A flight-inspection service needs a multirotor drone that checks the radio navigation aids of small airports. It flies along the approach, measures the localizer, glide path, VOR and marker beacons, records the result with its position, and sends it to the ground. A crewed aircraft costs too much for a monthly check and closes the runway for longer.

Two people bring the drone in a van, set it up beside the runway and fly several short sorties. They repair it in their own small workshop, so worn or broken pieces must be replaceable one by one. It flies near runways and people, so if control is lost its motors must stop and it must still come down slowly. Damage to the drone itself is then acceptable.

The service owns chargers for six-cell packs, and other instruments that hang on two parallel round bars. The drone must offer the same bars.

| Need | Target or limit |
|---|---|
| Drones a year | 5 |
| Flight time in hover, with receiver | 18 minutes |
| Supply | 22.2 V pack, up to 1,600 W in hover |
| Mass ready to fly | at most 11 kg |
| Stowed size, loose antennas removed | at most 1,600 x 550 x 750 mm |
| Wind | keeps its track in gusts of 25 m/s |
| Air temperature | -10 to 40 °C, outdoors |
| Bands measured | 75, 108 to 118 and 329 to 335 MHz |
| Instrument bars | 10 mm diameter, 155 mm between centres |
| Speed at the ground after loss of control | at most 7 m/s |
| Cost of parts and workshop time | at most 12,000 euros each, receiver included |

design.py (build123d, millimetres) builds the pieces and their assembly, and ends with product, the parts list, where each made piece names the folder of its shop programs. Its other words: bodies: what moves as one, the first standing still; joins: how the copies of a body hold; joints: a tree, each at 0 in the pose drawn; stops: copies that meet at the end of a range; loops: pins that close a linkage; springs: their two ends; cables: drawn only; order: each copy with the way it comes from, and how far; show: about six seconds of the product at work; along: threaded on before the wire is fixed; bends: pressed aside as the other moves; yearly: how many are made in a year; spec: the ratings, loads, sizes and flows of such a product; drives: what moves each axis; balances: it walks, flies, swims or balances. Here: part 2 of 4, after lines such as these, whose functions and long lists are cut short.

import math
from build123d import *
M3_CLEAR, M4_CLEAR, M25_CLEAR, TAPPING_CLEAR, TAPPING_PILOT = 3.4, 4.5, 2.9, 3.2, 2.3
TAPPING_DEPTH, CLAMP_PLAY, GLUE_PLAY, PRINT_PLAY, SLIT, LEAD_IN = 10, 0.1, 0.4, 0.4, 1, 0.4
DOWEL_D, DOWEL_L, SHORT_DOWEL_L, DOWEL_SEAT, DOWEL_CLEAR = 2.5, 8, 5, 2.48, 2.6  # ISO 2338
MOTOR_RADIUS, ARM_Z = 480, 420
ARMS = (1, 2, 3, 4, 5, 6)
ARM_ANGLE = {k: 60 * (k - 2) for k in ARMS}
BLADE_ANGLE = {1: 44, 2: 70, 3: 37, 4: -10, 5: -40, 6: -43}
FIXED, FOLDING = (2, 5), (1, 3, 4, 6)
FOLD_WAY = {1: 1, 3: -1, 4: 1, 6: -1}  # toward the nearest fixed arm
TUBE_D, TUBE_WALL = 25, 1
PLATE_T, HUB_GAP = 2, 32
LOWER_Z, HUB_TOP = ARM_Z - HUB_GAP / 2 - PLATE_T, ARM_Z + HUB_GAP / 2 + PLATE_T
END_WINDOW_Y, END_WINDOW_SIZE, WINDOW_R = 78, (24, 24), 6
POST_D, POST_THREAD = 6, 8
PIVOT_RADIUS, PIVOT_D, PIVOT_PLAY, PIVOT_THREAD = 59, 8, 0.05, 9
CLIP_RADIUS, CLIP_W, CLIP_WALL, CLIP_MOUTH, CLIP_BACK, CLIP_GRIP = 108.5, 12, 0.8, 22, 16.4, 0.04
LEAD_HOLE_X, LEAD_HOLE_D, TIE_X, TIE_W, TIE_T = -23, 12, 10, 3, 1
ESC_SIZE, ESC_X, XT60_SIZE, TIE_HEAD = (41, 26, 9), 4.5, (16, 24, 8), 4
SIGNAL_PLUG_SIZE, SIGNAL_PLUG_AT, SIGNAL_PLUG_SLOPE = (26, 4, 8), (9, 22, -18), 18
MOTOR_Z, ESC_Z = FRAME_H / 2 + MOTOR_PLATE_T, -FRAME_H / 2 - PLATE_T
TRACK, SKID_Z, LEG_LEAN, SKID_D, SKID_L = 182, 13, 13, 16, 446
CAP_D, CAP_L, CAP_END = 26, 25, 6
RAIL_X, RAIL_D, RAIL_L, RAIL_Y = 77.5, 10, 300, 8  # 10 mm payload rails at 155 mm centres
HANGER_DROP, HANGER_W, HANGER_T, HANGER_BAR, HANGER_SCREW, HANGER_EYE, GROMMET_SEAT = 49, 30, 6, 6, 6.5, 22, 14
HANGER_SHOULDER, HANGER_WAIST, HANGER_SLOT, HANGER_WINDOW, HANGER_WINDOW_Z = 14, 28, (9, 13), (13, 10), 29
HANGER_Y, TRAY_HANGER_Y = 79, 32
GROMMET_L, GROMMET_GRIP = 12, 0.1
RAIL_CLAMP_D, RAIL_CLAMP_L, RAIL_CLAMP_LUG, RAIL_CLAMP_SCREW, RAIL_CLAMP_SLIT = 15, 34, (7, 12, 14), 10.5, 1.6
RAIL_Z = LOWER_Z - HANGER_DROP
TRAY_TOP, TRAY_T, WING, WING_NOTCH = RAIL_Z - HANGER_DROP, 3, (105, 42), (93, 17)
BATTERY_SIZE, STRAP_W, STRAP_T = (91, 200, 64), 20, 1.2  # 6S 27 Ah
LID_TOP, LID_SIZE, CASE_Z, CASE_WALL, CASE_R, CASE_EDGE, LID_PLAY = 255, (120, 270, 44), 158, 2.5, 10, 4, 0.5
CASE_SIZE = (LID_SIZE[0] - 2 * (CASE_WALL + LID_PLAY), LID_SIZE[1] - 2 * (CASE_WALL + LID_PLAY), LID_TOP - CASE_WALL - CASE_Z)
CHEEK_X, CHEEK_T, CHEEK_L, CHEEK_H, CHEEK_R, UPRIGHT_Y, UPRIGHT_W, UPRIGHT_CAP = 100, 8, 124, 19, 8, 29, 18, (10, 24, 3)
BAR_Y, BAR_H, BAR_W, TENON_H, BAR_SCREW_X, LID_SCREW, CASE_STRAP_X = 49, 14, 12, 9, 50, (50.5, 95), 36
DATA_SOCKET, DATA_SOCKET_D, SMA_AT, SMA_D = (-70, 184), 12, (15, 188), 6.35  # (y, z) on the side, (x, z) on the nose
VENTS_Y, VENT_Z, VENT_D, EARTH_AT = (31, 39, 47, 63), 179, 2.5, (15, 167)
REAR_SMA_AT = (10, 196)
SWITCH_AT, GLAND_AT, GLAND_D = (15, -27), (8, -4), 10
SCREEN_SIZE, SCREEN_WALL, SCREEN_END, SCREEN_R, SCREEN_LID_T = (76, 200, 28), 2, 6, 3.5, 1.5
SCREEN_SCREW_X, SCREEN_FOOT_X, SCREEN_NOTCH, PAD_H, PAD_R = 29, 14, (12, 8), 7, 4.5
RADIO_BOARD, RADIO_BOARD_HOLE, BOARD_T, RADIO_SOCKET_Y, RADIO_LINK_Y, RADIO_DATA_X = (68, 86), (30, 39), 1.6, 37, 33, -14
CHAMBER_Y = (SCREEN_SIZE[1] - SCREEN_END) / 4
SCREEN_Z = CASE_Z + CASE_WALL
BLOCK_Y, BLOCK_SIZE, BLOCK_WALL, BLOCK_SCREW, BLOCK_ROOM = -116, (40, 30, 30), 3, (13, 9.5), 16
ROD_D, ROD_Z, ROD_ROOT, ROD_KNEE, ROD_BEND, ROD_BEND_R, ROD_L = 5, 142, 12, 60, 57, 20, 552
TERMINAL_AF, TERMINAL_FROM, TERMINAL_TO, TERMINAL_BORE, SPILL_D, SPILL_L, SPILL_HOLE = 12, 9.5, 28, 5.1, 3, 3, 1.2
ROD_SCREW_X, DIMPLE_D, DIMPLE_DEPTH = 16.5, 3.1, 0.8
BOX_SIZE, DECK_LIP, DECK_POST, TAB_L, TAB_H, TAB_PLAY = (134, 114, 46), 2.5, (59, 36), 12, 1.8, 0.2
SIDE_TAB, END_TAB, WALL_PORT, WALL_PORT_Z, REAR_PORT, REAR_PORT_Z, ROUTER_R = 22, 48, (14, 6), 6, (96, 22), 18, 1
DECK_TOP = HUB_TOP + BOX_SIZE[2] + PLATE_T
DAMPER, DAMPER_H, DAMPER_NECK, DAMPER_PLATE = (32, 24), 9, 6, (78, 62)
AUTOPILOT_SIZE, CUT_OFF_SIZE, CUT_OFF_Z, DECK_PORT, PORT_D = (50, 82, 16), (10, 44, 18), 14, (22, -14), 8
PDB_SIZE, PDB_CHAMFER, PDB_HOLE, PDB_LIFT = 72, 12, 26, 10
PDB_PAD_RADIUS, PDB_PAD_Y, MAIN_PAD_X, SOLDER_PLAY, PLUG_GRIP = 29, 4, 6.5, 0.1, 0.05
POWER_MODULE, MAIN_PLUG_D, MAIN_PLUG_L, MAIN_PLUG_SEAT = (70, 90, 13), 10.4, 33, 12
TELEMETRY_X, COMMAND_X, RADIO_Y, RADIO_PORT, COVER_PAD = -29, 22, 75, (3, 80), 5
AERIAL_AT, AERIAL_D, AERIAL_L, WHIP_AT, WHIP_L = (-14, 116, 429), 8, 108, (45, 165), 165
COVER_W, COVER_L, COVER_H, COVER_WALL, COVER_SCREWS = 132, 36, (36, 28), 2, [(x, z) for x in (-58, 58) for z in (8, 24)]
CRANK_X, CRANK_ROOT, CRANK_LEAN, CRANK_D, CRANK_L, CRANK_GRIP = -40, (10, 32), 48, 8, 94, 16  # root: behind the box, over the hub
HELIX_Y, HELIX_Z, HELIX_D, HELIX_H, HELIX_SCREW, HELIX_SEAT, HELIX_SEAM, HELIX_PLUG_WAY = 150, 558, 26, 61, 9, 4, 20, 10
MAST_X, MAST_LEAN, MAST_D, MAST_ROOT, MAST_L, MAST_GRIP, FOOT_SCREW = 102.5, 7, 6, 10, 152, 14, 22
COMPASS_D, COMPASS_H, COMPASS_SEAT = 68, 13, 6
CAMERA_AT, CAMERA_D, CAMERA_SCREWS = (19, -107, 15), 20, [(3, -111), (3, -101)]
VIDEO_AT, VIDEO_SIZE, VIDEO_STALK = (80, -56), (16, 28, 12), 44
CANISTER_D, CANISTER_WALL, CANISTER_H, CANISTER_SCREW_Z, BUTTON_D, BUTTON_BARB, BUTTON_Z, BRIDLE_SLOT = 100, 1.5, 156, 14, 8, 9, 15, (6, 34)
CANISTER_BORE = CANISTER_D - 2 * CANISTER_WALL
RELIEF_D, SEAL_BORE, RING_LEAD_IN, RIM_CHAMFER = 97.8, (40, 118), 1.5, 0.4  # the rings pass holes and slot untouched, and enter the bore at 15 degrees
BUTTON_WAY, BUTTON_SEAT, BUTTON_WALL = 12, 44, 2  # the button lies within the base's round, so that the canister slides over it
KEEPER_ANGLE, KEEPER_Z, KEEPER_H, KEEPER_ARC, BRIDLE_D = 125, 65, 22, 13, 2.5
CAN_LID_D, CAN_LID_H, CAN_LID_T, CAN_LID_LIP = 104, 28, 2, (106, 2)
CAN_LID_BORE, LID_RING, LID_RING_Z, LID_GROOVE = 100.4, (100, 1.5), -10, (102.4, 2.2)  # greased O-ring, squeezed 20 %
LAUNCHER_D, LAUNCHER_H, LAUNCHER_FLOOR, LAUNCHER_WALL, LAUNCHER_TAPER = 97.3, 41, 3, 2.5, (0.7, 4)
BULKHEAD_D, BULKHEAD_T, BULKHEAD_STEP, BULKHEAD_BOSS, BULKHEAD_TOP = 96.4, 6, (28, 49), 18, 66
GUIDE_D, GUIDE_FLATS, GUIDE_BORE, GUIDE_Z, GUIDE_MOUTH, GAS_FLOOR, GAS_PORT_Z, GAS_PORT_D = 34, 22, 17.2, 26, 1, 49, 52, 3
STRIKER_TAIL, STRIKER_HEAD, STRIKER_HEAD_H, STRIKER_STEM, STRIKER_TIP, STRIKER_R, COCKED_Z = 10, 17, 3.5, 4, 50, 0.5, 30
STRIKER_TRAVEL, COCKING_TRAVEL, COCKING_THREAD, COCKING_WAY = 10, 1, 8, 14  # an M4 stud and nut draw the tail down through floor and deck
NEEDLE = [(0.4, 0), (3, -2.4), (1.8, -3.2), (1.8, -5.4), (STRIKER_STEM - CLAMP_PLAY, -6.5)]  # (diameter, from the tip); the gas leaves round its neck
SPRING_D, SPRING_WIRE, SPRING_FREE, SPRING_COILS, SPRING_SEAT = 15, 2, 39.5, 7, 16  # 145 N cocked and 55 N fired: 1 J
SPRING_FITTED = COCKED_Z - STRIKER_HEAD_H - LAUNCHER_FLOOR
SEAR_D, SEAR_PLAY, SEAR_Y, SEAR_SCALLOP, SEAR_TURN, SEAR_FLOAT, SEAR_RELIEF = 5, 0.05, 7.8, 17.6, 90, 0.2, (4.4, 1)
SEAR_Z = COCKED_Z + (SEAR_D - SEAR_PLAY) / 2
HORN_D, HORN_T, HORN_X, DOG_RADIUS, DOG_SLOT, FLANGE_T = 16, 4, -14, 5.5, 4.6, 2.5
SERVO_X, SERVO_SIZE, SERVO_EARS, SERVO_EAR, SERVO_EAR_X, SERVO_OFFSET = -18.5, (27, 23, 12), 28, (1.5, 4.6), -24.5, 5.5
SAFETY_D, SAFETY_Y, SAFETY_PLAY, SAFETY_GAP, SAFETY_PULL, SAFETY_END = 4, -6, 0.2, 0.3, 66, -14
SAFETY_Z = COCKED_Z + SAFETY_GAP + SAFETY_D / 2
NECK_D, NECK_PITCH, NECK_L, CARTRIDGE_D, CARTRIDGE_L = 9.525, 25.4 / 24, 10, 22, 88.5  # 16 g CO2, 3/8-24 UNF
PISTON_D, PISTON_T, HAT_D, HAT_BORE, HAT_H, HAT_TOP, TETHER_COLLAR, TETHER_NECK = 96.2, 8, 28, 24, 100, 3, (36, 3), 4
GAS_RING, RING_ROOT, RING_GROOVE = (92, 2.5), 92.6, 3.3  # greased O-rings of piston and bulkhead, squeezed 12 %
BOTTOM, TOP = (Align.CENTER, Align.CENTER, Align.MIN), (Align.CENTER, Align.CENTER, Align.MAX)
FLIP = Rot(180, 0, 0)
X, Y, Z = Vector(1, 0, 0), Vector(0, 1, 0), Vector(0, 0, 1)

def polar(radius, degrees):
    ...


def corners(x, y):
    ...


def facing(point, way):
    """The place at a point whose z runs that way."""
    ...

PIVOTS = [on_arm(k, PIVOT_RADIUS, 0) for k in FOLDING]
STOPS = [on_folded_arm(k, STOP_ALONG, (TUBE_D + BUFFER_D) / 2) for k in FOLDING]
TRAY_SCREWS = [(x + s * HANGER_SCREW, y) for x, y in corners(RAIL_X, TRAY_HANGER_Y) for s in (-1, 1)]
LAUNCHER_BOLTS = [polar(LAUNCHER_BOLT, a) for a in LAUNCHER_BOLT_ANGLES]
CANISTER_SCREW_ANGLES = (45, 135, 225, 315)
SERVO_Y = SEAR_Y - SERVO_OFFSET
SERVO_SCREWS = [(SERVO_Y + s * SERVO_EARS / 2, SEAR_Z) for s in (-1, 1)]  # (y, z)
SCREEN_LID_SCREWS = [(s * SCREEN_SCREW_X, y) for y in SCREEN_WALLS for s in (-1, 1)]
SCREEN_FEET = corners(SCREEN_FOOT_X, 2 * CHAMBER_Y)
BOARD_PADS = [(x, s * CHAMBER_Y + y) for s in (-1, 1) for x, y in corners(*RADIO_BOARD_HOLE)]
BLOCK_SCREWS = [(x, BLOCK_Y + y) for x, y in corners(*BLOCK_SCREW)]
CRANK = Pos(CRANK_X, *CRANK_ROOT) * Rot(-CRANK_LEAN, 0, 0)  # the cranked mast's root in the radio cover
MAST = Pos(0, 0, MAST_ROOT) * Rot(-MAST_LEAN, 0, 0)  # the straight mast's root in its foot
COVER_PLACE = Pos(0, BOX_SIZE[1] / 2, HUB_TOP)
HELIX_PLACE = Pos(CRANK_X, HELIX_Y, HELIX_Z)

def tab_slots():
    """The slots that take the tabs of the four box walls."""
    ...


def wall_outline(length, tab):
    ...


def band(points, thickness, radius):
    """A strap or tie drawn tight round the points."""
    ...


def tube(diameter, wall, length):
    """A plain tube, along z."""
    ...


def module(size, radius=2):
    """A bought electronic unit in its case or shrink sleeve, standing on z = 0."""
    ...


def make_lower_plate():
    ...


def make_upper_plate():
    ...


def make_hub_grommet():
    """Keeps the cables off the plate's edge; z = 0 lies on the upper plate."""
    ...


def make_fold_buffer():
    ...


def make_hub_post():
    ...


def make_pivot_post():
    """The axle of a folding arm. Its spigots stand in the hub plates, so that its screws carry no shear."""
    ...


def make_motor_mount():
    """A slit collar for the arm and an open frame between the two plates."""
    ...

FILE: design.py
def make_skid_cap():
    """A ribbed rubber end; z = 0 is the floor of its bore, which is tight on the skid."""
    with BuildPart() as part:
        with Locations((0, 0, -CAP_END)):
            Cylinder(CAP_D / 2, CAP_L, align=BOTTOM)
        fillet(part.edges().filter_by(GeomType.CIRCLE), 4.5)
        with Locations((0, 0, 2), (0, 0, 6.5), (0, 0, 11)):
            Torus(CAP_D / 2 + 0.2, 1, mode=Mode.SUBTRACT)
        Cylinder(SKID_D / 2 - 0.2, CAP_L, align=BOTTOM, mode=Mode.SUBTRACT)
    return part.part


# Rails, battery and adapter frame

def make_hanger():
    """Holds a rail's grommet: four hang from the hub, four stand on the tray. It is screwed on at z = 0."""
    with BuildPart() as part:
        with BuildSketch(Plane.XZ) as plan:
            side = [(HANGER_EYE / 2, -HANGER_DROP), (HANGER_EYE / 2, -HANGER_WAIST), (HANGER_W / 2, -HANGER_SHOULDER), (HANGER_W / 2, 0)]
            Polygon(*side, *[(-x, z) for x, z in reversed(side)], align=None)
            fillet([v for v in plan.vertices() if -HANGER_DROP + 1 < v.Y < -1], 10)
            with Locations((0, -HANGER_DROP)):
                Circle(HANGER_EYE / 2)
                Circle(GROMMET_SEAT / 2, mode=Mode.SUBTRACT)
            with Locations(*[(s * HANGER_SCREW, -HANGER_BAR - HANGER_SLOT[1] / 2) for s in (-1, 1)]):
                RectangleRounded(*HANGER_SLOT, 3, mode=Mode.SUBTRACT)
            with Locations((0, -HANGER_WINDOW_Z)):
                RectangleRounded(*HANGER_WINDOW, 4, mode=Mode.SUBTRACT)
        extrude(amount=HANGER_T / 2, both=True)
        with Locations((-HANGER_SCREW, 0), (HANGER_SCREW, 0)):
            Cylinder(1.5, HANGER_BAR + 1, align=TOP, mode=Mode.SUBTRACT)
    return part.part


def make_grommet():
    with BuildPart() as part:
        Cylinder(GROMMET_SEAT / 2 + 1.2, GROMMET_L)
        fillet(part.edges().filter_by(GeomType.CIRCLE), 1.5)
        with BuildSketch():
            Circle(10)
            Circle(GROMMET_SEAT / 2, mode=Mode.SUBTRACT)
        extrude(amount=HANGER_T / 2, both=True, mode=Mode.SUBTRACT)
        Hole((RAIL_D - GROMMET_GRIP) / 2)
    return part.part


def make_rail():
    return tube(RAIL_D, TUBE_WALL, RAIL_L)


def make_rail_clamp():
    """Pinches the rail between a hub hanger and a tray hanger, so that neither rail nor tray can slide; the rail runs along y."""
    with BuildPart() as part:
        Cylinder(RAIL_CLAMP_D / 2, RAIL_CLAMP_L, rotation=(90, 0, 0))
        Box(*RAIL_CLAMP_LUG, align=TOP)
        Cylinder(RAIL_D / 2 + CLAMP_PLAY, RAIL_CLAMP_L, rotation=(90, 0, 0), mode=Mode.SUBTRACT)
        Box(RAIL_CLAMP_SLIT, RAIL_CLAMP_L, RAIL_CLAMP_LUG[2], align=TOP, mode=Mode.SUBTRACT)
        with Locations(facing((0, 0, -RAIL_CLAMP_SCREW), X)):
            Hole(M3_CLEAR / 2)
    return part.part


def make_battery_tray():
    with BuildPart() as part:
        with BuildSketch() as plan:
            Rectangle(*BATTERY_SIZE[:2])
            Rectangle(2 * WING[0], 2 * WING[1])
            with Locations((-WING[0], 0), (WING[0], 0)):
                Rectangle(2 * (WING[0] - WING_NOTCH[0]), 2 * WING_NOTCH[1], mode=Mode.SUBTRACT)  # room for the legs
            fillet(plan.vertices(), 4)
            with Locations(*[(s * (BATTERY_SIZE[0] / 2 + 1.5), 0) for s in (-1, 1)]):
                SlotOverall(STRAP_W + 5, 3, rotation=90, mode=Mode.SUBTRACT)
            with Locations(*corners(26, 62)):
                RectangleRounded(22, 52, WINDOW_R, mode=Mode.SUBTRACT)
            with Locations(*TRAY_SCREWS, *corners(CHEEK_X, UPRIGHT_Y)):
                Circle(M3_CLEAR / 2, mode=Mode.SUBTRACT)
        extrude(amount=TRAY_T)
    return part.part


def make_battery():
    with BuildPart() as part:
        Box(*BATTERY_SIZE, align=BOTTOM)
        fillet(part.edges(), 5)
    return part.part


def make_cross_strap():
    half, top = BATTERY_SIZE[0] / 2, BATTERY_SIZE[2]
    with BuildPart() as part:
        extrude(Plane.XZ * band([(half, -TRAY_T), (half, top - 3), (half - 3, top), (3 - half, top), (-half, top - 3), (-half, -TRAY_T)], STRAP_T, 0), STRAP_W / 2, both=True)
    return part.part


def make_long_strap():
    half, top, over = BATTERY_SIZE[1] / 2, BATTERY_SIZE[2], STRAP_W / 2
    side = [(over, -TRAY_T - STRAP_T), (half, -TRAY_T), (half, top - 3), (half - 3, top), (over, top + STRAP_T)]
    with BuildPart() as part:
        extrude(Plane.YZ * band(side + [(-y, z) for y, z in reversed(side)], STRAP_T, 0), STRAP_W / 2, both=True)
    return part.part


def make_adapter_frame():
    """One cheek with its two uprights; the bars' tenons go through its ends."""
    height = TRAY_TOP - TRAY_T - LID_TOP
    with BuildPart() as part:
        with BuildSketch(Plane.YZ) as cheek:
            Rectangle(CHEEK_L, CHEEK_H, align=(Align.CENTER, Align.MIN))
            with Locations((-UPRIGHT_Y, 0), (UPRIGHT_Y, 0)):
                Rectangle(UPRIGHT_W, height, align=(Align.CENTER, Align.MIN))
            fillet([v for v in cheek.vertices() if abs(v.X) > BAR_Y], CHEEK_R)
            fillet([v for v in cheek.vertices() if abs(v.Y - CHEEK_H) < 0.1 and abs(v.X) < BAR_Y], 4)
            with Locations(*[(s * BAR_Y, BAR_H - TENON_H / 2) for s in (-1, 1)]):
                Rectangle(BAR_W + PRINT_PLAY, TENON_H + PRINT_PLAY, mode=Mode.SUBTRACT)
        extrude(amount=CHEEK_T / 2, both=True)
        with Locations((0, -UPRIGHT_Y, height), (0, UPRIGHT_Y, height)):
            Box(*UPRIGHT_CAP, align=TOP)
            Hole(TAPPING_PILOT / 2, TAPPING_DEPTH)
        with Locations((0, -BAR_Y), (0, BAR_Y)):
            Hole(M3_CLEAR / 2)
    return part.part


def make_adapter_bar():
    """Carries the case's lid, and bridges its straps."""
    with BuildPart() as part:
        Box(2 * CHEEK_X - CHEEK_T, BAR_W, BAR_H, align=BOTTOM)
        with Locations((0, 0, BAR_H)):
            Box(2 * CHEEK_X + CHEEK_T + 2, BAR_W, TENON_H, align=TOP)
        chamfer(part.edges().filter_by(Axis.X).group_by(Axis.Z)[-1], 2)
        with Locations((-CASE_STRAP_X, 0), (CASE_STRAP_X, 0)):
            Box(STRAP_W + 2, BAR_W, STRAP_T + 0.6, align=BOTTOM, mode=Mode.SUBTRACT)
        with Locations(*[Pos(s * BAR_SCREW_X, 0) * FLIP for s in (-1, 1)]):
            Hole(TAPPING_PILOT / 2, TAPPING_DEPTH)
        with Locations((-CHEEK_X, 0), (CHEEK_X, 0)):
            Hole(M3_CLEAR / 2)
    return part.part


# Receiver

def make_case():
    width, length, height = CASE_SIZE
    with BuildPart() as part:
        with BuildSketch():
            RectangleRounded(width, length, CASE_R)
        extrude(amount=height)
        fillet(part.edges().group_by(Axis.Z)[0], CASE_EDGE)
        with BuildSketch(Plane.XY.offset(CASE_WALL)):
            RectangleRounded(width - 2 * CASE_WALL, length - 2 * CASE_WALL, CASE_R - CASE_WALL)
        extrude(amount=height, mode=Mode.SUBTRACT)
        with Locations(*[(x, y, height) for x, y in corners(*LID_SCREW)]):
            Cylinder(4.5, TAPPING_DEPTH + 4, align=TOP)
            Cylinder(TAPPING_PILOT / 2, TAPPING_DEPTH, align=TOP, mode=Mode.SUBTRACT)
        with Locations(*[(x, y, CASE_WALL) for x, y in SCREEN_FEET + BLOCK_SCREWS]):
            Hole(M3_CLEAR / 2, CASE_WALL)
        with Locations(facing((-width / 2, DATA_SOCKET[0], DATA_SOCKET[1] - CASE_Z), -X)):
            Hole(DATA_SOCKET_D / 2 + 0.1, CASE_WALL)
        with Locations(*[facing((x, s * length / 2, z - CASE_Z), s * Y) for s, (x, z) in ((-1, SMA_AT), (1, REAR_SMA_AT))]):
            Hole(SMA_D / 2 + 0.1, CASE_WALL)
        with Locations(facing((EARTH_AT[0], -length / 2, EARTH_AT[1] - CASE_Z), -Y)):
            Hole(M3_CLEAR / 2, CASE_WALL)
        with Locations(*[facing((-width / 2, y, VENT_Z - CASE_Z), -X) for y in VENTS_Y]):
            Hole(VENT_D / 2, CASE_WALL)
    return part.part


def make_case_lid():
    """z = 0 is its top."""
    width, length, height = LID_SIZE
    with BuildPart() as part:
        with BuildSketch():
            RectangleRounded(width, length, CASE_R + CASE_WALL + LID_PLAY)
        extrude(amount=-height)
        fillet(part.edges().group_by(Axis.Z)[-1], CASE_EDGE)
        with BuildSketch(Plane.XY.offset(-CASE_WALL)):
            RectangleRounded(width - 2 * CASE_WALL, length - 2 * CASE_WALL, CASE_R + LID_PLAY)
        extrude(amount=-height, mode=Mode.SUBTRACT)
        with Locations(*corners(*LID_SCREW), *corners(BAR_SCREW_X, BAR_Y)):
            Hole(TAPPING_CLEAR / 2, CASE_WALL)
        with Locations(SWITCH_AT):
            Hole(3.1, CASE_WALL)
        with Locations(GLAND_AT):
            Hole(GLAND_D / 2, CASE_WALL)
    return part.part


def make_case_strap():
    top, skirt = LID_TOP - CASE_Z, LID_TOP - CASE_Z - LID_SIZE[2]
    cut = CASE_EDGE * (2 - math.sqrt(2))
    side = [(CASE_SIZE[1] / 2 - cut, 0), (CASE_SIZE[1] / 2, cut), (LID_SIZE[1] / 2, skirt), (LID_SIZE[1] / 2, top - cut), (LID_SIZE[1] / 2 - cut, top)]
    with BuildPart() as part:
        extrude(Plane.YZ * band(side + [(-y, z) for y, z in reversed(side)], STRAP_T, 0), STRAP_W / 2, both=True)
    return part.part


def make_screening_box():
    """Two chambers: the front end at the nose, the processor behind."""
    width, length, height = SCREEN_SIZE
    chamber = (width - 2 * SCREEN_WALL, 2 * CHAMBER_Y - SCREEN_END)
    with BuildPart() as part:
        with BuildSketch():
            RectangleRounded(width, length, SCREEN_R)
        extrude(amount=height)
        with BuildSketch(Plane.XY.offset(PAD_H)), Locations((0, -CHAMBER_Y), (0, CHAMBER_Y)):
            RectangleRounded(*chamber, SCREEN_R)
        extrude(amount=height, mode=Mode.SUBTRACT)
        with BuildSketch(Plane.XY.offset(SCREEN_WALL)) as floor:
            with Locations((0, -CHAMBER_Y), (0, CHAMBER_Y)):
                Rectangle(chamber[0], 2 * (RADIO_BOARD_HOLE[1] - PAD_R))
                Rectangle(2 * (RADIO_BOARD_HOLE[0] - PAD_R), chamber[1])
            fillet(floor.vertices(), SCREEN_R)
        extrude(amount=PAD_H, mode=Mode.SUBTRACT)
        with Locations((0, 0, height)):
            Box(SCREEN_NOTCH[0], length, SCREEN_NOTCH[1], align=TOP, mode=Mode.SUBTRACT)  # cable way
        with Locations(*[(x, y, height) for x, y in SCREEN_LID_SCREWS], *[(x, y, PAD_H) for x, y in BOARD_PADS], *[Pos(x, y) * FLIP for x, y in SCREEN_FEET]):
            Cylinder(1.5, POST_THREAD, align=TOP, mode=Mode.SUBTRACT)
    return part.part


def make_screening_lid():
    with BuildPart() as part:
        with BuildSketch():
            RectangleRounded(SCREEN_SIZE[0], SCREEN_SIZE[1] + 4, SCREEN_R)
            with Locations(*SCREEN_LID_SCREWS):
                Circle(M3_CLEAR / 2, mode=Mode.SUBTRACT)
        extrude(amount=SCREEN_LID_T)
    return part.part


def receiver_board():
    with BuildPart() as part:
        with BuildSketch():
            RectangleRounded(*RADIO_BOARD, 2)
            with Locations(*corners(*RADIO_BOARD_HOLE)):
                Circle(1.6, mode=Mode.SUBTRACT)
        extrude(amount=BOARD_T)
    return part.part


def make_front_end_board():
    return receiver_board()


def make_processor_board():
    return receiver_board()


def make_antenna_block():
    """The dipole's insulator: a room for the balun, open at the top, which is z = 0, between two hexagon seats for the terminals."""
    width, length, height = BLOCK_SIZE
    axis = ROD_Z - CASE_Z
    with BuildPart() as part:
        Box(*BLOCK_SIZE, align=TOP)
        fillet(part.edges().filter_by(Axis.Z), 1.5)
        Box(BLOCK_ROOM, length - 2 * BLOCK_WALL, height - BLOCK_WALL, align=TOP, mode=Mode.SUBTRACT)
        with Locations(*corners(*BLOCK_SCREW)):
            Hole(TAPPING_PILOT / 2, TAPPING_DEPTH)
        with BuildSketch(Plane.YZ.offset(TERMINAL_FROM), Plane.YZ.offset(-TERMINAL_FROM - width)), Locations((0, axis)):
            RegularPolygon((TERMINAL_AF + GLUE_PLAY) / 2, 6, major_radius=False, rotation=30)
        extrude(amount=width, mode=Mode.SUBTRACT)
        with Locations((0, 0, axis)):
            Cylinder(SPILL_D / 2 + 1, width, rotation=(0, 90, 0), mode=Mode.SUBTRACT)
        with Locations(*[facing((s * ROD_SCREW_X, -length / 2, axis), -Y) for s in (-1, 1)]):
            Hole(M3_CLEAR / 2, length / 2)
        Hole(SMA_D / 2 + 0.1)
    return part.part


def make_rod_terminal():
    """Tinned brass: the balun's wire is soldered into its spill, and a screw clamps the rod in its bore. z runs along the rod."""
    with BuildPart() as part:
        with BuildSketch(Plane.XY.offset(TERMINAL_FROM)):
            RegularPolygon(TERMINAL_AF / 2, 6, major_radius=False)
        extrude(amount=TERMINAL_TO - TERMINAL_FROM)
        with Locations((0, 0, TERMINAL_FROM)):
            Cylinder(SPILL_D / 2, SPILL_L, align=TOP)
            Cylinder(SPILL_HOLE / 2, SPILL_L, align=TOP, mode=Mode.SUBTRACT)
        with Locations((0, 0, TERMINAL_TO)):
            CounterSinkHole(TERMINAL_BORE / 2, TERMINAL_BORE / 2 + LEAD_IN, TERMINAL_TO - ROD_ROOT, 90)
        with Locations(facing((0, -TERMINAL_AF / 2, ROD_SCREW_X), -Y)):
            Hole(1.5, TERMINAL_AF / 2)
    return part.part


ROD_STUB = ROD_KNEE - ROD_ROOT - ROD_BEND_R * math.tan(math.radians(ROD_BEND / 2))


def make_antenna_rod():
    """One arm of the V dipole, bent forward. It plugs into its terminal, whose screw seats in the dimple and so holds it level."""
    with BuildPart() as part:
        with BuildLine() as path:
            stub = Line((0, 0), (ROD_STUB, 0))
            knee = JernArc(stub @ 1, stub % 1, ROD_BEND_R, -ROD_BEND)
            PolarLine(knee @ 1, ROD_L, -ROD_BEND)
        with BuildSketch(Plane.YZ):
            Circle(ROD_D / 2)
        sweep(path=path.wire())
        with Locations(facing((ROD_SCREW_X - ROD_ROOT, -ROD_D / 2, 0), -Y)):
            Hole(DIMPLE_D / 2, DIMPLE_DEPTH)
    return part.part


def stepped(*steps):
    """A bought round fitting from its (diameter, from, to) steps along z."""
    with BuildPart() as part:
        for diameter, start, end in steps:
            with Locations((0, 0, start)):
                Cylinder(diameter / 2, end - start, align=BOTTOM)
    return part.part


def make_panel_nut(bore, across, height):
    with BuildPart() as part:
        with BuildSketch():
            RegularPolygon(across / 2, 6, major_radius=False)
            Circle(bore / 2, mode=Mode.SUBTRACT)
        extrude(amount=height)
    return part.part


def make_lid_grommet():
    with BuildPart() as part:
        add(stepped((GLAND_D + 3, 0, 2), (GLAND_D, -CASE_WALL, 0), (GLAND_D + 2, -CASE_WALL - 1.5, -CASE_WALL)))
        Hole(GLAND_D / 2 - 2)
    return part.part


def make_data_plug():
    with BuildPart() as part:
        add(stepped((15, 0, 12), (13, 12, 15), (14, 15, 36), (11, 36, 42), (8, 42, 48)))
        with Locations((0, 0, 4), (0, 0, 8), (0, 0, 19)):
            Torus(7.5, 0.8, mode=Mode.SUBTRACT)  # grip rings
        Cylinder(DATA_SOCKET_D / 2, 6, align=BOTTOM, mode=Mode.SUBTRACT)
    return part.part


def make_antenna_socket():
    """SMA, 1/4-36; z = 0 is the outer face of its wall."""
    return stepped((9, -CASE_WALL - 7, -CASE_WALL), (SMA_D, -CASE_WALL, 8))


def make_coax_plug():
    """SMA, 1/4-36."""
    with BuildPart() as part:
        add(make_panel_nut(SMA_D, 8, 5))
        with Locations((0, 0, 5)):
            Cylinder(3.6, 6, align=BOTTOM)
    return part.part


# Avionics box and masts

def make_deck():
    with BuildPart() as part:
        with BuildSketch():
            RectangleRounded(BOX_SIZE[0] + 2 * DECK_LIP, BOX_SIZE[1] + 2 * DECK_LIP, DECK_LIP)
            with Locations(*corners(*DECK_POST), *LAUNCHER_BOLTS):
                Circle(M3_CLEAR / 2, mode=Mode.SUBTRACT)
            with Locations(DECK_PORT):
                Circle(PORT_D / 2, mode=Mode.SUBTRACT)
            Circle(COCKING_WAY / 2, mode=Mode.SUBTRACT)
        extrude(amount=PLATE_T)
        extrude(tab_slots(), PLATE_T, mode=Mode.SUBTRACT)
    return part.part


def make_side_wall():
    with BuildPart() as part:
        extrude(wall_outline(BOX_SIZE[1], SIDE_TAB), PLATE_T)
        with BuildSketch(), Locations((0, WALL_PORT_Z)):
            SlotOverall(*WALL_PORT)  # passes the compass's plug
        extrude(amount=PLATE_T, mode=Mode.SUBTRACT)
    return part.part


END_WALL_L = BOX_SIZE[0] - 2 * PLATE_T - 2 * TAB_PLAY


def make_front_wall():
    with BuildPart() as part:
        extrude(wall_outline(END_WALL_L, END_TAB), PLATE_T)
    return part.part


def make_rear_wall():
    with BuildPart() as part:
        extrude(wall_outline(END_WALL_L, END_TAB), PLATE_T)
        with BuildSketch(), Locations((0, REAR_PORT_Z)):
            RectangleRounded(*REAR_PORT, WINDOW_R)  # cable way to the radios
        extrude(amount=PLATE_T, mode=Mode.SUBTRACT)
        with Locations(*COVER_SCREWS):
            Hole(M3_CLEAR / 2)
    return part.part


def make_damper_plate():
    with BuildPart() as part:
        with BuildSketch():
            RectangleRounded(*DAMPER_PLATE, WINDOW_R)
            with Locations(*corners(*DAMPER)):
                Circle(DAMPER_NECK / 2, mode=Mode.SUBTRACT)
        extrude(amount=PLATE_T)
    return part.part


def make_damper():
    with BuildPart() as part:
        add(stepped((9, -PLATE_T - 1.5, -PLATE_T), (DAMPER_NECK, -PLATE_T, DAMPER_H + PLATE_T), (9, 0, DAMPER_H), (9, DAMPER_H + PLATE_T, DAMPER_H + PLATE_T + 1.5)))
        with Locations((0, 0, DAMPER_H / 2)):
            Torus(3, 3 - 0.2)
        Hole(1.5)
    return part.part


def make_radio_cover():
    """Keeps the rain off the radios, and carries the cranked mast. y = 0 lies on the rear wall."""
    front, rear = COVER_H
    with BuildPart() as part:
        with BuildSketch(Plane.YZ):
            Polygon((0, 0), (COVER_L, 0), (COVER_L, rear), (0, front), align=None)
        extrude(amount=COVER_W / 2, both=True)
        fillet(part.edges().filter_by(Axis.Z).group_by(Axis.Y)[-1], 4)
        with Locations(CRANK):
            Cylinder(CRANK_D / 2 + 2.5, 2 * CRANK_GRIP)
        with Locations((0, 0, 0)):
            Box(2 * COVER_W, COVER_L, 2 * front, align=(Align.CENTER, Align.MAX, Align.MIN), mode=Mode.SUBTRACT)
        with BuildSketch(Plane.YZ):
            Polygon((0, 0), (COVER_L - COVER_WALL, 0), (COVER_L - COVER_WALL, rear - COVER_WALL), (0, front - COVER_WALL - 0.5), align=None)
        extrude(amount=COVER_W / 2 - COVER_WALL, both=True, mode=Mode.SUBTRACT)
        with BuildSketch(Plane.YZ.offset(CRANK_X)):
            Polygon((0, front - COVER_PAD), (COVER_L - 1, rear - COVER_PAD), (COVER_L - 1, rear - 1), (0, front - 1), align=None)
        extrude(amount=CRANK_GRIP, both=True)
        with Locations(CRANK * Pos(0, 0, -3)):
            Cylinder(CRANK_D / 2 + 2.5, CRANK_GRIP, align=BOTTOM)
        with Locations(*[facing((x, 0, z), -Y) for x, z in COVER_SCREWS]):
            Cylinder(6.5, TAPPING_DEPTH, align=TOP)
            Cylinder(TAPPING_PILOT / 2, TAPPING_DEPTH, align=TOP, mode=Mode.SUBTRACT)
        with Locations(CRANK):
            Cylinder((CRANK_D + GLUE_PLAY) / 2, 2 * CRANK_GRIP, align=BOTTOM, mode=Mode.SUBTRACT)
            Cylinder(CRANK_D / 2 - TUBE_WALL, 2 * CRANK_GRIP, mode=Mode.SUBTRACT)
    return part.part


def make_cranked_mast():
    return tube(CRANK_D, TUBE_WALL, CRANK_L)


def make_helix_head():
    """The knee of the cranked mast, open under the antenna for its plug; z = 0 is the antenna's seat."""
    end = HELIX_PLACE.inverse() * COVER_PLACE * CRANK * Pos(0, 0, CRANK_L)
    _, y, z = end.position
    with BuildPart() as part:
        Cylinder(HELIX_D / 2 + 1, HELIX_SEAT, align=TOP)
        with BuildSketch(Plane.YZ):
            Polygon((-HELIX_D / 2, -HELIX_SEAT), (y - 5, z), (y + 5, z), (-HELIX_PLUG_WAY / 2 - 1, -HELIX_SEAT), align=None)
        extrude(amount=CRANK_D / 2 - 0.5, both=True)
        with Locations(end * Pos(0, 0, 3)):
            Cylinder(CRANK_D / 2 + 2.4, CRANK_GRIP + 3, align=TOP)
        with Locations(end):
            Cylinder((CRANK_D + GLUE_PLAY) / 2, 2 * CRANK_GRIP, align=TOP, mode=Mode.SUBTRACT)
        Hole(HELIX_PLUG_WAY / 2, HELIX_SEAT)
        with Locations((-HELIX_SCREW, 0), (HELIX_SCREW, 0)):
            Hole(M25_CLEAR / 2, HELIX_SEAT)
    return part.part


def make_helix_antenna():
    with BuildPart() as part:
        Cylinder(HELIX_D / 2, HELIX_H, align=BOTTOM)
        fillet(part.edges().sort_by(Axis.Z)[-1], 2)
        with Locations((0, 0, HELIX_SEAM)):
            Torus(HELIX_D / 2, 0.4, mode=Mode.SUBTRACT)
        with Locations((-HELIX_SCREW, 0), (HELIX_SCREW, 0)):
            Cylinder(1.25, 6, align=BOTTOM, mode=Mode.SUBTRACT)
        Cylinder(SMA_D / 2, HELIX_SEAT + 5, align=TOP)
    return part.part


def mast_tie(mast, lead):
    """Round a mast along z and the lead on its +y side."""
    with BuildSketch() as inner:
        Circle(mast / 2)
        SlotCenterPoint((0, mast / 4 + lead / 4), (0, (mast + lead) / 2), lead)
    with BuildPart() as part:
        with BuildSketch():
            add(inner.sketch)
            offset(amount=TIE_T)
            with Locations((-mast / 2 - TIE_T / 2, 0)):
                Rectangle(TIE_HEAD, TIE_HEAD, align=(Align.MAX, Align.CENTER))
            add(inner.sketch, mode=Mode.SUBTRACT)
        extrude(amount=TIE_W / 2, both=True)
    return part.part


def make_mast_foot():
    with BuildPart() as part:
        with BuildSketch():
            SlotCenterToCenter(2 * FOOT_SCREW, 8, rotation=90)
        extrude(amount=TAPPING_DEPTH)
        with Locations(MAST * Pos(0, 0, -3)):
            Cylinder(MAST_D / 2 + 3, MAST_GRIP + 3, align=BOTTOM)
        with Locations(MAST):
            Cylinder((MAST_D + GLUE_PLAY) / 2, 2 * MAST_GRIP, align=BOTTOM, mode=Mode.SUBTRACT)
            Cylinder(MAST_D / 2 - TUBE_WALL, 8, mode=Mode.SUBTRACT)
        with Locations((2, 0, 1.5)):
            Box(10, 4, 6.5, align=(Align.MAX, Align.CENTER, Align.MIN), mode=Mode.SUBTRACT)  # drains the mast
        with Locations((0, -FOOT_SCREW), (0, FOOT_SCREW)):
            Hole(TAPPING_PILOT / 2)
    return part.part


def make_straight_mast():
    return tube(MAST_D, TUBE_WALL, MAST_L)


def make_compass_head():
    """A cone that levels the compass on the leaning mast; the origin is the mast's end."""
    with BuildPart() as part:
        with Locations((0, 0, COMPASS_SEAT)):
            Cylinder(14, 3, align=TOP)
        with Locations((0, 0, COMPASS_SEAT - 3)):
            Cone(4, 12, 14, align=TOP)
        with Locations(Rot(-MAST_LEAN, 0, 0)):
            Cylinder(MAST_D / 2 + 2, MAST_GRIP + 2, align=TOP)
            Cylinder((MAST_D + GLUE_PLAY) / 2, 2 * MAST_GRIP, align=TOP, mode=Mode.SUBTRACT)
            Cylinder(MAST_D / 2 - TUBE_WALL, 2 * MAST_GRIP, mode=Mode.SUBTRACT)
    return part.part


def make_compass():
    with BuildPart() as part:
        with BuildSketch(Plane.XZ) as section:
            Polygon((0, 0), (19, 0), (21, 3), (COMPASS_D / 2 - 3, 4), (COMPASS_D / 2, 7), (COMPASS_D / 2, 10), (COMPASS_D / 2 - 8, COMPASS_H), (0, COMPASS_H), align=None)
            fillet([v for v in section.vertices() if v.X > 22], 2)
        revolve(axis=Axis.Z)
    return part.part


CAMERA_CHEEK = CAMERA_AT[0] - CAMERA_D / 2 + 1

def make_camera_bracket():
    (x, front), (_, rear) = CAMERA_SCREWS
    with BuildPart() as part:
        with Locations((x, (front + rear) / 2)):
            Box(8, rear - front + 8, TAPPING_DEPTH - 1, align=BOTTOM)
        with BuildSketch(Plane.YZ.offset(CAMERA_CHEEK)):
            with Locations((CAMERA_AT[1], 0)):
                Rectangle(12, CAMERA_AT[2], align=(Align.CENTER, Align.MIN))
            with Locations(CAMERA_AT[1:]):
                Circle(6)
                Circle(M3_CLEAR / 2, mode=Mode.SUBTRACT)
        extrude(amount=-3)
        with Locations(*CAMERA_SCREWS):
            Hole(TAPPING_PILOT / 2)
    return part.part


def make_camera():
    flat = CAMERA_AT[0] - CAMERA_CHEEK
    with BuildPart() as part:
        Box(2 * flat, CAMERA_D - 2, CAMERA_D - 1)
        fillet(part.edges(), 5)
        with Locations(facing((0, 1 - CAMERA_D / 2, 0), -Y)):
            Cylinder(6, 10)
            with Locations((0, 0, 5)):
                Hole(4, 2)
        with Locations(facing((-flat, 0, 0), -X)):
            Cylinder(1.5, 6, align=TOP, mode=Mode.SUBTRACT)
    return part.part


def make_video_transmitter():
    with BuildPart() as part:
        add(module(VIDEO_SIZE))
        add(stepped((7, VIDEO_SIZE[2], VIDEO_SIZE[2] + 9), (3, VIDEO_SIZE[2], VIDEO_SIZE[2] + VIDEO_STALK)))
    return part.part


def make_video_antenna():
    with BuildPart() as part:
        Cylinder(6.5, 14, align=BOTTOM)
        fillet(part.edges().filter_by(GeomType.CIRCLE), 3.5)
    return part.part


# Parachute launcher

def make_canister():
    outside, bore, relief, (low, high) = CANISTER_D / 2, CANISTER_BORE / 2, RELIEF_D / 2, SEAL_BORE
    with BuildPart() as part:
        with BuildSketch(Plane.XZ):
            Polygon((relief, 0), (outside, 0), (outside, CANISTER_H - RING_LEAD_IN), (outside - RIM_CHAMFER, CANISTER_H), (relief, CANISTER_H),
                    (relief, high + RING_LEAD_IN), (bore, high), (bore, low), (relief, low - RING_LEAD_IN), align=None)
        revolve(axis=Axis.Z)
        with Locations(*[facing((*polar(outside, a), CANISTER_SCREW_Z), (*polar(1, a), 0)) for a in CANISTER_SCREW_ANGLES]):
            Hole(TAPPING_CLEAR / 2, 5)
        with Locations(facing((0, -outside, BUTTON_Z), -Y)):
            Hole(BUTTON_WAY / 2, 5)
        with Locations(facing((outside, SAFETY_Y, SAFETY_Z), X)):
            Hole(SAFETY_D / 2 + 0.5, 5)
        with BuildSketch(Plane.XZ), Locations((0, CANISTER_H)):
            SlotOverall(2 * BRIDLE_SLOT[1], BRIDLE_SLOT[0], rotation=90)  # the bridle leaves at the back
        extrude(amount=-CANISTER_D, mode=Mode.SUBTRACT)
    return part.part


def make_bridle_keeper():
    """A tab of hook and loop tape that holds the cords on the canister and peels open under load."""
    radius = CANISTER_D / 2
    with BuildPart() as part:
        with BuildSketch():
            Circle(radius + BRIDLE_D + STRAP_T)
            Circle(radius, mode=Mode.SUBTRACT)
            Polygon((0, 0), polar(CANISTER_D, -KEEPER_ARC), polar(CANISTER_D, KEEPER_ARC), align=None, mode=Mode.INTERSECT)
        extrude(amount=KEEPER_H)
        with BuildSketch():
            Circle(radius + BRIDLE_D)
            Rectangle(2 * CANISTER_D, len(FOLDING) * BRIDLE_D + 1, mode=Mode.INTERSECT)
        extrude(amount=KEEPER_H, mode=Mode.SUBTRACT)
    return part.part


def make_canister_lid():
    """Held by the friction of an O-ring in its skirt, and lifted by its lip; z = 0 lies on the canister's rim."""
    with BuildPart() as part:
        with Locations((0, 0, CAN_LID_T)):
            Cylinder(CAN_LID_D / 2, CAN_LID_H, align=TOP)
        chamfer(part.edges().sort_by(Axis.Z)[-1], 1)
        with Locations((0, 0, CAN_LID_T - CAN_LID_H)):
            Cylinder(CAN_LID_LIP[0] / 2, CAN_LID_LIP[1], align=BOTTOM)
        Cylinder(CAN_LID_BORE / 2, CAN_LID_H, align=TOP, mode=Mode.SUBTRACT)
        chamfer(part.edges().group_by(Axis.Z)[0].sort_by(SortBy.RADIUS)[0], LEAD_IN)
        with Locations((0, 0, LID_RING_Z)):
            Cylinder(LID_GROOVE[0] / 2, LID_GROOVE[1], mode=Mode.SUBTRACT)
        Hole(M4_CLEAR / 2)
    return part.part


def make_launcher_base():
    radius, (taper, taper_h), (_, servo_l, servo_w) = LAUNCHER_D / 2, LAUNCHER_TAPER, SERVO_SIZE
    ears, cradle, button = SERVO_EARS + SERVO_EAR[1], (SERVO_X + SERVO_EAR_X) / 2, facing((0, -BUTTON_SEAT, BUTTON_Z), -Y)
    with BuildPart() as part:
        with BuildSketch(Plane.XZ):
            Polygon((0, 0), (radius, 0), (radius, LAUNCHER_H - taper_h), (radius - taper, LAUNCHER_H), (radius - LAUNCHER_WALL, LAUNCHER_H),
                    (radius - LAUNCHER_WALL, LAUNCHER_FLOOR), (0, LAUNCHER_FLOOR), align=None)
        revolve(axis=Axis.Z)
        with Locations((0, 0, LAUNCHER_FLOOR)):
            Cylinder(SPRING_SEAT / 2 + 2, 4, align=BOTTOM)
            Cylinder(SPRING_SEAT / 2, 4, align=BOTTOM, mode=Mode.SUBTRACT)
        Hole(M4_CLEAR / 2)
        with Locations(*LAUNCHER_BOLTS):
            Cylinder(6, LAUNCHER_H, align=BOTTOM)
            Hole(M3_CLEAR / 2)
        with Locations((cradle, SERVO_Y)):
            Box(SERVO_X - SERVO_EAR_X, ears + 1, SEAR_Z + servo_w / 2, align=BOTTOM)
        with Locations((cradle, SERVO_Y, SEAR_Z - (servo_w + PRINT_PLAY) / 2)):
            Box(SERVO_SIZE[0], servo_l + PRINT_PLAY, LAUNCHER_H, align=BOTTOM, mode=Mode.SUBTRACT)
        with Locations((SERVO_X - SERVO_SIZE[0] + 5, SERVO_Y, SEAR_Z - servo_w / 2 - 1)):
            Box(radius, ears + 1, LAUNCHER_H, align=(Align.MAX, Align.CENTER, Align.MIN), mode=Mode.SUBTRACT)  # window for the servo and the screwdriver
        with Locations(*[facing((SERVO_EAR_X, y, z), -X) for y, z in SERVO_SCREWS]):
            Hole(0.85, SERVO_X - SERVO_EAR_X)
        with Locations(*[facing((*polar(radius - 1, a), CANISTER_SCREW_Z), (*polar(1, a), 0)) for a in CANISTER_SCREW_ANGLES]):
            Cylinder(4, TAPPING_DEPTH - 1, align=TOP)
            Hole(TAPPING_PILOT / 2, TAPPING_DEPTH - 1)
            Cylinder(TAPPING_PILOT / 2, 4, mode=Mode.SUBTRACT)
        with Locations(button * Pos(0, 0, -BUTTON_WALL)):
            Cylinder(BUTTON_WAY / 2 + 2, radius - BUTTON_SEAT + 1, align=BOTTOM)
        with Locations(button):
            Cylinder(BUTTON_WAY / 2, 10, align=BOTTOM, mode=Mode.SUBTRACT)
            Hole(BUTTON_D / 2 + 0.1, BUTTON_WALL)
        with Locations(facing((radius - LAUNCHER_WALL + 1, SAFETY_Y, SAFETY_Z), X)):
            Cylinder(SAFETY_D / 2 + 2, radius / 2, align=TOP)  # leads the safety pin to the bulkhead's hole
            Cylinder((SAFETY_D + 2 * PRINT_PLAY) / 2, radius + 1, mode=Mode.SUBTRACT)
        with Locations(DECK_PORT):
            Hole(PORT_D / 2)
    return part.part


def ring_groove(z):
    """The room of a gas ring whose middle lies at z."""
    with BuildSketch(Plane.XY.offset(z - RING_GROOVE / 2)) as groove:
        Circle(CANISTER_D)
        Circle(RING_ROOT / 2, mode=Mode.SUBTRACT)
    return groove.sketch


def make_bulkhead():
    """Floor of the gas chamber, guide of the striker, bearing of the sear, and seat of the cartridge, which is screwed down to its shoulder."""
    plate, stop, neck, rim = LAUNCHER_H + BULKHEAD_T, COCKED_Z + STRIKER_TRAVEL, BULKHEAD_TOP - NECK_L, BULKHEAD_D / 2
    (step_d, step_z), head = BULKHEAD_STEP, GUIDE_BORE / 2
    with BuildPart() as part:
        with BuildSketch(Plane.XZ):
            Polygon((head, GUIDE_Z + GUIDE_MOUTH), (head + GUIDE_MOUTH, GUIDE_Z), (GUIDE_D / 2, GUIDE_Z), (GUIDE_D / 2, LAUNCHER_H), (rim, LAUNCHER_H), (rim, plate - 0.5),
                    (rim - 0.5, plate), (step_d / 2, plate), (step_d / 2, step_z), (BULKHEAD_BOSS / 2, step_z), (BULKHEAD_BOSS / 2, BULKHEAD_TOP), (NECK_D / 2, BULKHEAD_TOP),
                    (NECK_D / 2, neck - 1), (4.25, neck - 1), (4.25, GAS_FLOOR), (STRIKER_STEM / 2, GAS_FLOOR), (STRIKER_STEM / 2, stop + STRIKER_R),
                    (STRIKER_STEM / 2 + STRIKER_R, stop), (head, stop), align=None)
        revolve(axis=Axis.Z)
        extrude(ring_groove(LAUNCHER_H + BULKHEAD_T / 2), RING_GROOVE, mode=Mode.SUBTRACT)
        with Locations(*[(s * (GUIDE_FLATS + GUIDE_D) / 2, 0, LAUNCHER_H) for s in (-1, 1)]):
            Box(GUIDE_D, GUIDE_D, LAUNCHER_H, align=TOP, mode=Mode.SUBTRACT)
        for y, z, diameter in ((SEAR_Y, SEAR_Z, SEAR_D), (SAFETY_Y, SAFETY_Z, SAFETY_D + SAFETY_PLAY), (0, GAS_PORT_Z, GAS_PORT_D)):
            with Locations((0, y, z)):
                Cylinder(diameter / 2, GUIDE_FLATS, rotation=(0, 90, 0), mode=Mode.SUBTRACT)
        with Locations(*LAUNCHER_BOLTS):
            Hole(1.5)
    return part.part


def make_striker():
    """Its arrowhead goes right through the cartridge's cap, so that the hole stays open."""
    head, foot, stem = COCKED_Z - STRIKER_HEAD_H, LAUNCHER_FLOOR + COCKING_TRAVEL, (STRIKER_STEM - CLAMP_PLAY) / 2
    with BuildPart() as part:
        with BuildSketch(Plane.XZ) as section:
            Polygon((0, foot), (STRIKER_TAIL / 2 - 0.5, foot), (STRIKER_TAIL / 2, foot + 0.5), (STRIKER_TAIL / 2, head), (STRIKER_HEAD / 2, head), (STRIKER_HEAD / 2, COCKED_Z - LEAD_IN),
                    (STRIKER_HEAD / 2 - LEAD_IN, COCKED_Z), (stem, COCKED_Z), *[(d / 2, STRIKER_TIP + z) for d, z in reversed(NEEDLE)], (0, STRIKER_TIP), align=None)
            fillet([v for v in section.vertices() if v.X < STRIKER_TAIL / 2 + 0.1 and head - 0.1 < v.Y < COCKED_Z + 0.1], STRIKER_R)
        revolve(axis=Axis.Z)
        with Locations(Pos(0, 0, foot) * FLIP):
            Hole(2, COCKING_THREAD)
    return part.part


def make_striker_spring():
    return tube(SPRING_D, SPRING_WIRE, SPRING_FITTED)


def make_sear():
    """A greased half shaft across the rim of the striker's head; a quarter turn brings its scallop round, and the head goes by.

    The spring's 145 N rub on a radius of 2.5 mm, at the head and in the bulkhead: 0.11 N m greased and 0.33 N m dry.
    z = 0 is the flange's face, and the slot takes the screw head on the servo's horn.
    """
    relief, relief_l = SEAR_RELIEF
    with BuildPart() as part:
        add(stepped((HORN_D, -FLANGE_T, 0), (relief, 0, relief_l), (SEAR_D - SEAR_PLAY, relief_l, GUIDE_FLATS + SEAR_FLOAT)))
        chamfer(part.edges().sort_by(Axis.Z)[-1], LEAD_IN)
        with Locations((SEAR_Y, 0, GUIDE_FLATS / 2 + SEAR_FLOAT)):
            Cylinder(SEAR_SCALLOP / 2, HORN_D, rotation=(90, 0, 0), mode=Mode.SUBTRACT)
        with BuildSketch(), Locations((-DOG_RADIUS - HORN_D / 4, 0)):
            SlotCenterToCenter(HORN_D / 2 + 0.4, DOG_SLOT)
        extrude(amount=-FLANGE_T, mode=Mode.SUBTRACT)
    return part.part


def make_servo_case():
    """It lies on its side; the origin is on the output's axis, over the launcher's middle."""
    with BuildPart() as part:
        with Locations((SERVO_X, -SERVO_OFFSET)):
            Box(*SERVO_SIZE, align=(Align.MAX, Align.CENTER, Align.CENTER))
        with Locations((SERVO_EAR_X, -SERVO_OFFSET)):
            Box(SERVO_EAR[0], SERVO_EARS + SERVO_EAR[1], SERVO_SIZE[2], align=(Align.MAX, Align.CENTER, Align.CENTER))
        with Locations(*[facing((SERVO_EAR_X, y - SEAR_Y, 0), X) for y, _ in SERVO_SCREWS]):
            Hole(1.2, SERVO_EAR[0])
        with Locations(facing((SERVO_X, 0, 0), X)):
            Hole(3.05, 6)
    return part.part


def make_servo_output():
    """The output with the round aluminium horn that the servo is sold with; z = 0 is the horn's face."""
    with BuildPart() as part:
        add(stepped((HORN_D, -HORN_T, 0), (6, SERVO_X - HORN_X - 6, -HORN_T)))
        with Locations((-DOG_RADIUS, 0)):
            Hole(1.25)
    return part.part


def make_safety_pin():
    """Lies over the striker's head while the launcher is loaded, packed and carried; z = 0 is the shoulder on the canister."""
    with BuildPart() as part:
        add(stepped((SAFETY_D, SAFETY_END - CANISTER_D / 2, 0), (7, 0, 1.5), (4, 1.5, 4), (8, 4, 6)))  # a sprung ball beyond the guide keeps it in
        chamfer(part.edges().sort_by(Axis.Z)[0], 1)
    return part.part


def make_arming_button():
    with BuildPart() as part:
        add(stepped((11, 0, 2), (8, 2, 4), (BUTTON_D, -16, 0)))
        with Locations((0, 0, -BUTTON_WALL - 0.2)):
            Cone(BUTTON_D / 2, BUTTON_BARB / 2, 3, align=TOP)
    return part.part


def make_cartridge():
    with BuildPart() as part:
        with BuildSketch(Plane.XZ) as section:
            # The cap is drawn with the hole that the striker makes
            Polygon((2, 0), (NECK_D / 2, 0), (NECK_D / 2, NECK_L), (CARTRIDGE_D / 2, NECK_L + 14), (CARTRIDGE_D / 2, CARTRIDGE_L), (0, CARTRIDGE_L), (0, 5), (2, 5), align=None)
            fillet([v for v in section.vertices() if v.X > NECK_D], 9)
        revolve(axis=Axis.Z)
    return part.part


def make_piston():
    """A disc with an O-ring, and a hat over the cartridge. The tether is tied round the neck under the collar, and pulls it out for reloading too."""
    with BuildPart() as part:
        Cylinder(PISTON_D / 2, PISTON_T, align=BOTTOM)
        chamfer(part.edges().filter_by(GeomType.CIRCLE), 0.5)
        Cylinder(HAT_D / 2, HAT_H, align=BOTTOM)
        with Locations((0, 0, PISTON_T + TETHER_NECK)):
            Cylinder(TETHER_COLLAR[0] / 2, TETHER_COLLAR[1], align=BOTTOM)
        Cylinder(HAT_BORE / 2, HAT_H - HAT_TOP, align=BOTTOM, mode=Mode.SUBTRACT)
        extrude(ring_groove(PISTON_T / 2), RING_GROOVE, mode=Mode.SUBTRACT)
    return part.part


def o_ring(bore, cord):
    with BuildPart() as part:
        Torus((bore + cord) / 2, cord / 2)
    return part.part


CANOPY_Z = BULKHEAD_STEP[1] + PISTON_T


def make_canopy():
    with BuildPart() as part:
        Cylinder(CANISTER_BORE / 2 - 1, CANISTER_H - CANOPY_Z - 2, align=BOTTOM)
        fillet(part.edges().filter_by(GeomType.CIRCLE), 6)
        Hole(HAT_D / 2)
        Cylinder(TETHER_COLLAR[0] / 2 + 1, TETHER_NECK + TETHER_COLLAR[1] + 1, align=BOTTOM, mode=Mode.SUBTRACT)
    return part.part


# Standard parts

def cap_screw(d, length):
    """ISO 4762."""
    head, key = {2.5: (4.5, 2), 3: (5.5, 2.5), 4: (7, 3)}[d]
    with BuildPart() as part:
        Cylinder(head / 2, d, align=BOTTOM)
        chamfer(part.edges().sort_by(Axis.Z)[-1], d / 12)
        Cylinder(d / 2, length, align=TOP)
        with BuildSketch(Plane.XY.offset(d)):
            RegularPolygon(key / 2, 6, major_radius=False)
        extrude(amount=-0.55 * d, mode=Mode.SUBTRACT)
    return part.part


def button_screw(length, d=3):
    """ISO 7380."""
    head, key = 1.9 * d, {3: 2, 4: 2.5}[d]
    with BuildPart() as part:
        with BuildSketch(Plane.XZ):
            Polygon((0, -length), (d / 2, -length), (d / 2, 0), (head / 2, 0), (head / 2, 0.1 * d), (0.4 * head, 0.37 * d), (0.23 * head, 0.55 * d), (0, 0.55 * d), align=None)
        revolve(axis=Axis.Z)
        with BuildSketch(Plane.XY.offset(0.55 * d)):
            RegularPolygon(key / 2, 6, major_radius=False)
        extrude(amount=-0.37 * d, mode=Mode.SUBTRACT)
    return part.part


def dowel(length):
    """ISO 2338."""
    with BuildPart() as part:
        Cylinder(DOWEL_D / 2, length, align=BOTTOM)
        chamfer(part.edges().filter_by(GeomType.CIRCLE), DOWEL_D / 10)
    return part.part


def tapping_screw(d, length):
    head, height = 1.9 * d, 0.83 * d
    with BuildPart() as part:
        with BuildSketch(Plane.XZ):
            Polygon((0, -length), (0.1 * d, -length), (d / 2, 0.8 * d - length), (d / 2, 0), (head / 2, 0), (head / 2, 0.55 * height), (0.33 * head, height), (0, height), align=None)
        revolve(axis=Axis.Z)
        with Locations((0, 0, height)), PolarLocations(0, 2, angular_range=180):
            Box(d, 0.2 * d, height / 2, align=TOP, mode=Mode.SUBTRACT)
    return part.part


def lock_nut(d):
    """ISO 10511."""
    across, metal, height = {3: (5.5, 2.4, 4), 4: (7, 3.2, 5)}[d]
    with BuildPart() as part:
        add(make_panel_nut(d, across, metal))
        Cylinder(0.47 * across, height, align=BOTTOM)
        Hole(d / 2)
    return part.part


def make_toggle_switch():
    with BuildPart() as part:
        with Locations((0, 0, -CASE_WALL)):
            Box(13, 8, 10, align=TOP)
        with Locations((0, 0, -CASE_WALL - 10)):
            Box(10, 0.8, 5, align=TOP)
        add(stepped((6, -3, 5), (3, 5, 15)))
    return part.part


# Where things stand

HUB = Pos(0, 0, ARM_Z)
ARM = {k: HUB * Rot(0, 0, ARM_ANGLE[k]) for k in ARMS}
TIP = {k: ARM[k] * Pos(MOTOR_RADIUS, 0, 0) for k in ARMS}
MOTOR = {k: TIP[k] * Pos(0, 0, MOTOR_Z) for k in ARMS}
ROTOR = {k: TIP[k] * Rot(0, 0, BLADE_ANGLE[k] - ARM_ANGLE[k]) for k in ARMS}
HANDED = {k: FLIP if FOLD_WAY[k] > 0 else Location() for k in FOLDING}  # one socket and one clip serve both hands
PIVOT = {k: ARM[k] * Pos(PIVOT_RADIUS, 0, 0) * HANDED[k] for k in FOLDING}
CLIPS = {k: ARM[k] * Pos(CLIP_RADIUS, 0, 0) * HANDED[k] for k in FOLDING}
SIDES = (Location(), Rot(0, 0, 180))
LEGS = [side * Pos(TRACK, 0, SKID_Z) * Rot(0, -LEG_LEAN, 0) for side in SIDES]
ALONG_X, ALONG_Y = Rot(0, 90, 0), Rot(-90, 0, 0)
DECK = Pos(0, 0, DECK_TOP)
MAST_PLACE = Pos(MAST_X, 0, HUB_TOP)
COMPASS_PLACE = Pos((MAST_PLACE * MAST * Pos(0, 0, MAST_L)).position)
GROMMETS = [Pos(x, y, RAIL_Z) * ALONG_Y for x, y in corners(RAIL_X, HANGER_Y) + corners(RAIL_X, TRAY_HANGER_Y)]
RODS = [Pos(0, BLOCK_Y, ROD_Z) * turn for turn in (Location(), Rot(0, 180, 0))]
DATA_PLACE = facing((-CASE_SIZE[0] / 2, *DATA_SOCKET), -X)
SMA_PLACE = facing((SMA_AT[0], -CASE_SIZE[1] / 2, SMA_AT[1]), -Y)
REAR_SMA_PLACE = facing((REAR_SMA_AT[0], CASE_SIZE[1] / 2, REAR_SMA_AT[1]), Y)
AERIAL_PLACE, WHIP_PLACE = facing(AERIAL_AT, Y), Pos(*WHIP_AT, LOWER_Z + PLATE_T) * FLIP
EARTH_PLACE = facing((EARTH_AT[0], -CASE_SIZE[1] / 2, EARTH_AT[1]), -Y)
BALUN_PLACE = Pos(0, BLOCK_Y, CASE_Z - BLOCK_SIZE[2]) * FLIP
PDB_Z = LOWER_Z + PLATE_T + PDB_LIFT
PDB_TOP, MODULE_MID = PDB_Z + BOARD_T, LOWER_Z - POWER_MODULE[2] / 2
ARM_SOCKETS = [Pos(0, 0, PDB_TOP) * Rot(0, 0, ARM_ANGLE[k]) * Pos(PDB_PAD_RADIUS, s * PDB_PAD_Y) for k in ARMS for s in (1, -1)]
SIGNAL_PLUG = Pos(*SIGNAL_PLUG_AT) * Rot(0, -SIGNAL_PLUG_SLOPE, 0)
RAIL_CLAMPS = [Pos(x, y, RAIL_Z) * SIDES[x < 0] for x, y in corners(RAIL_X, (HANGER_Y + TRAY_HANGER_Y) / 2)]
SEAR_PLACE, HORN_PLACE = (DECK * Plane((x, SEAR_Y, SEAR_Z), x_dir=Z, z_dir=X).location for x in (-GUIDE_FLATS / 2 - SEAR_FLOAT, HORN_X))
BUTTON_PLACE, SAFETY_PLACE = DECK * facing((0, -BUTTON_SEAT, BUTTON_Z), -Y), DECK * facing((CANISTER_D / 2, SAFETY_Y, SAFETY_Z), X)
AUTOPILOT_Z, CUT_OFF_X = HUB_TOP + DAMPER_H + PLATE_T, PLATE_T + CUT_OFF_SIZE[0] - BOX_SIZE[0] / 2
MODULE_Z = SCREEN_Z + SCREEN_SIZE[2] + SCREEN_LID_T
PAYLOAD_PLUG, SPARE_PLUG = (-89, 52, LID_TOP + BAR_H), (-105, 165, 289)
SPARE_WAY = (-0.7, 0.65, -0.3)


def down(points, z, base=Location()):
    """Places of screws that go down, with their heads on z."""
    return [base * Pos(x, y, z) for x, y in points]


def up(points, z, base=Location()):
    """Places of screws that go up, and of nuts under a plate."""
    return [base * Pos(x, y, z) * FLIP for x, y in points]


if __name__ == "__main__":
    m3x6, m3x8, m3x12, m3x45, m25x8 = button_screw(6), button_screw(8), cap_screw(3, 12), cap_screw(3, 45), cap_screw(2.5, 8)
    m3x20, m3x35, m4x25, tapping, m3_nut, m4_nut = cap_screw(3, 20), cap_screw(3, 35), cap_screw(4, 25), tapping_screw(2.9, 9.5), lock_nut(3), lock_nut(4)
    mount, cap, hanger, coax_plug, sma_nut = make_motor_mount(), make_skid_cap(), make_hanger(), make_coax_plug(), make_panel_nut(SMA_D, 8, 2)
    copies = lambda piece, places: [place * piece for place in places]
    assembly = Compound(children=[
        Pos(0, 0, LOWER_Z) * make_lower_plate(),  # Lower plate-1
        Pos(0, 0, HUB_TOP - PLATE_T) * make_upper_plate(),  # Upper plate-1
        *copies(make_hub_post(), down(STOPS, LOWER_Z + PLATE_T)),  # Hub post
        *copies(make_pivot_post(), down(PIVOTS, LOWER_Z + PLATE_T)),  # Pivot post
        *copies(button_screw(8, 4), up(PIVOTS, LOWER_Z) + down(PIVOTS, HUB_TOP)),  # Pivot screw, thread lock
        *copies(make_fold_buffer(), down(STOPS, LOWER_Z + PLATE_T + 1)),  # Fold buffer
        Pos(0, 0, HUB_TOP) * make_hub_grommet(),  # Hub grommet-1
        *copies(m3x8, up(STOPS, LOWER_Z) + down(STOPS, HUB_TOP)),  # Post screw, thread lock
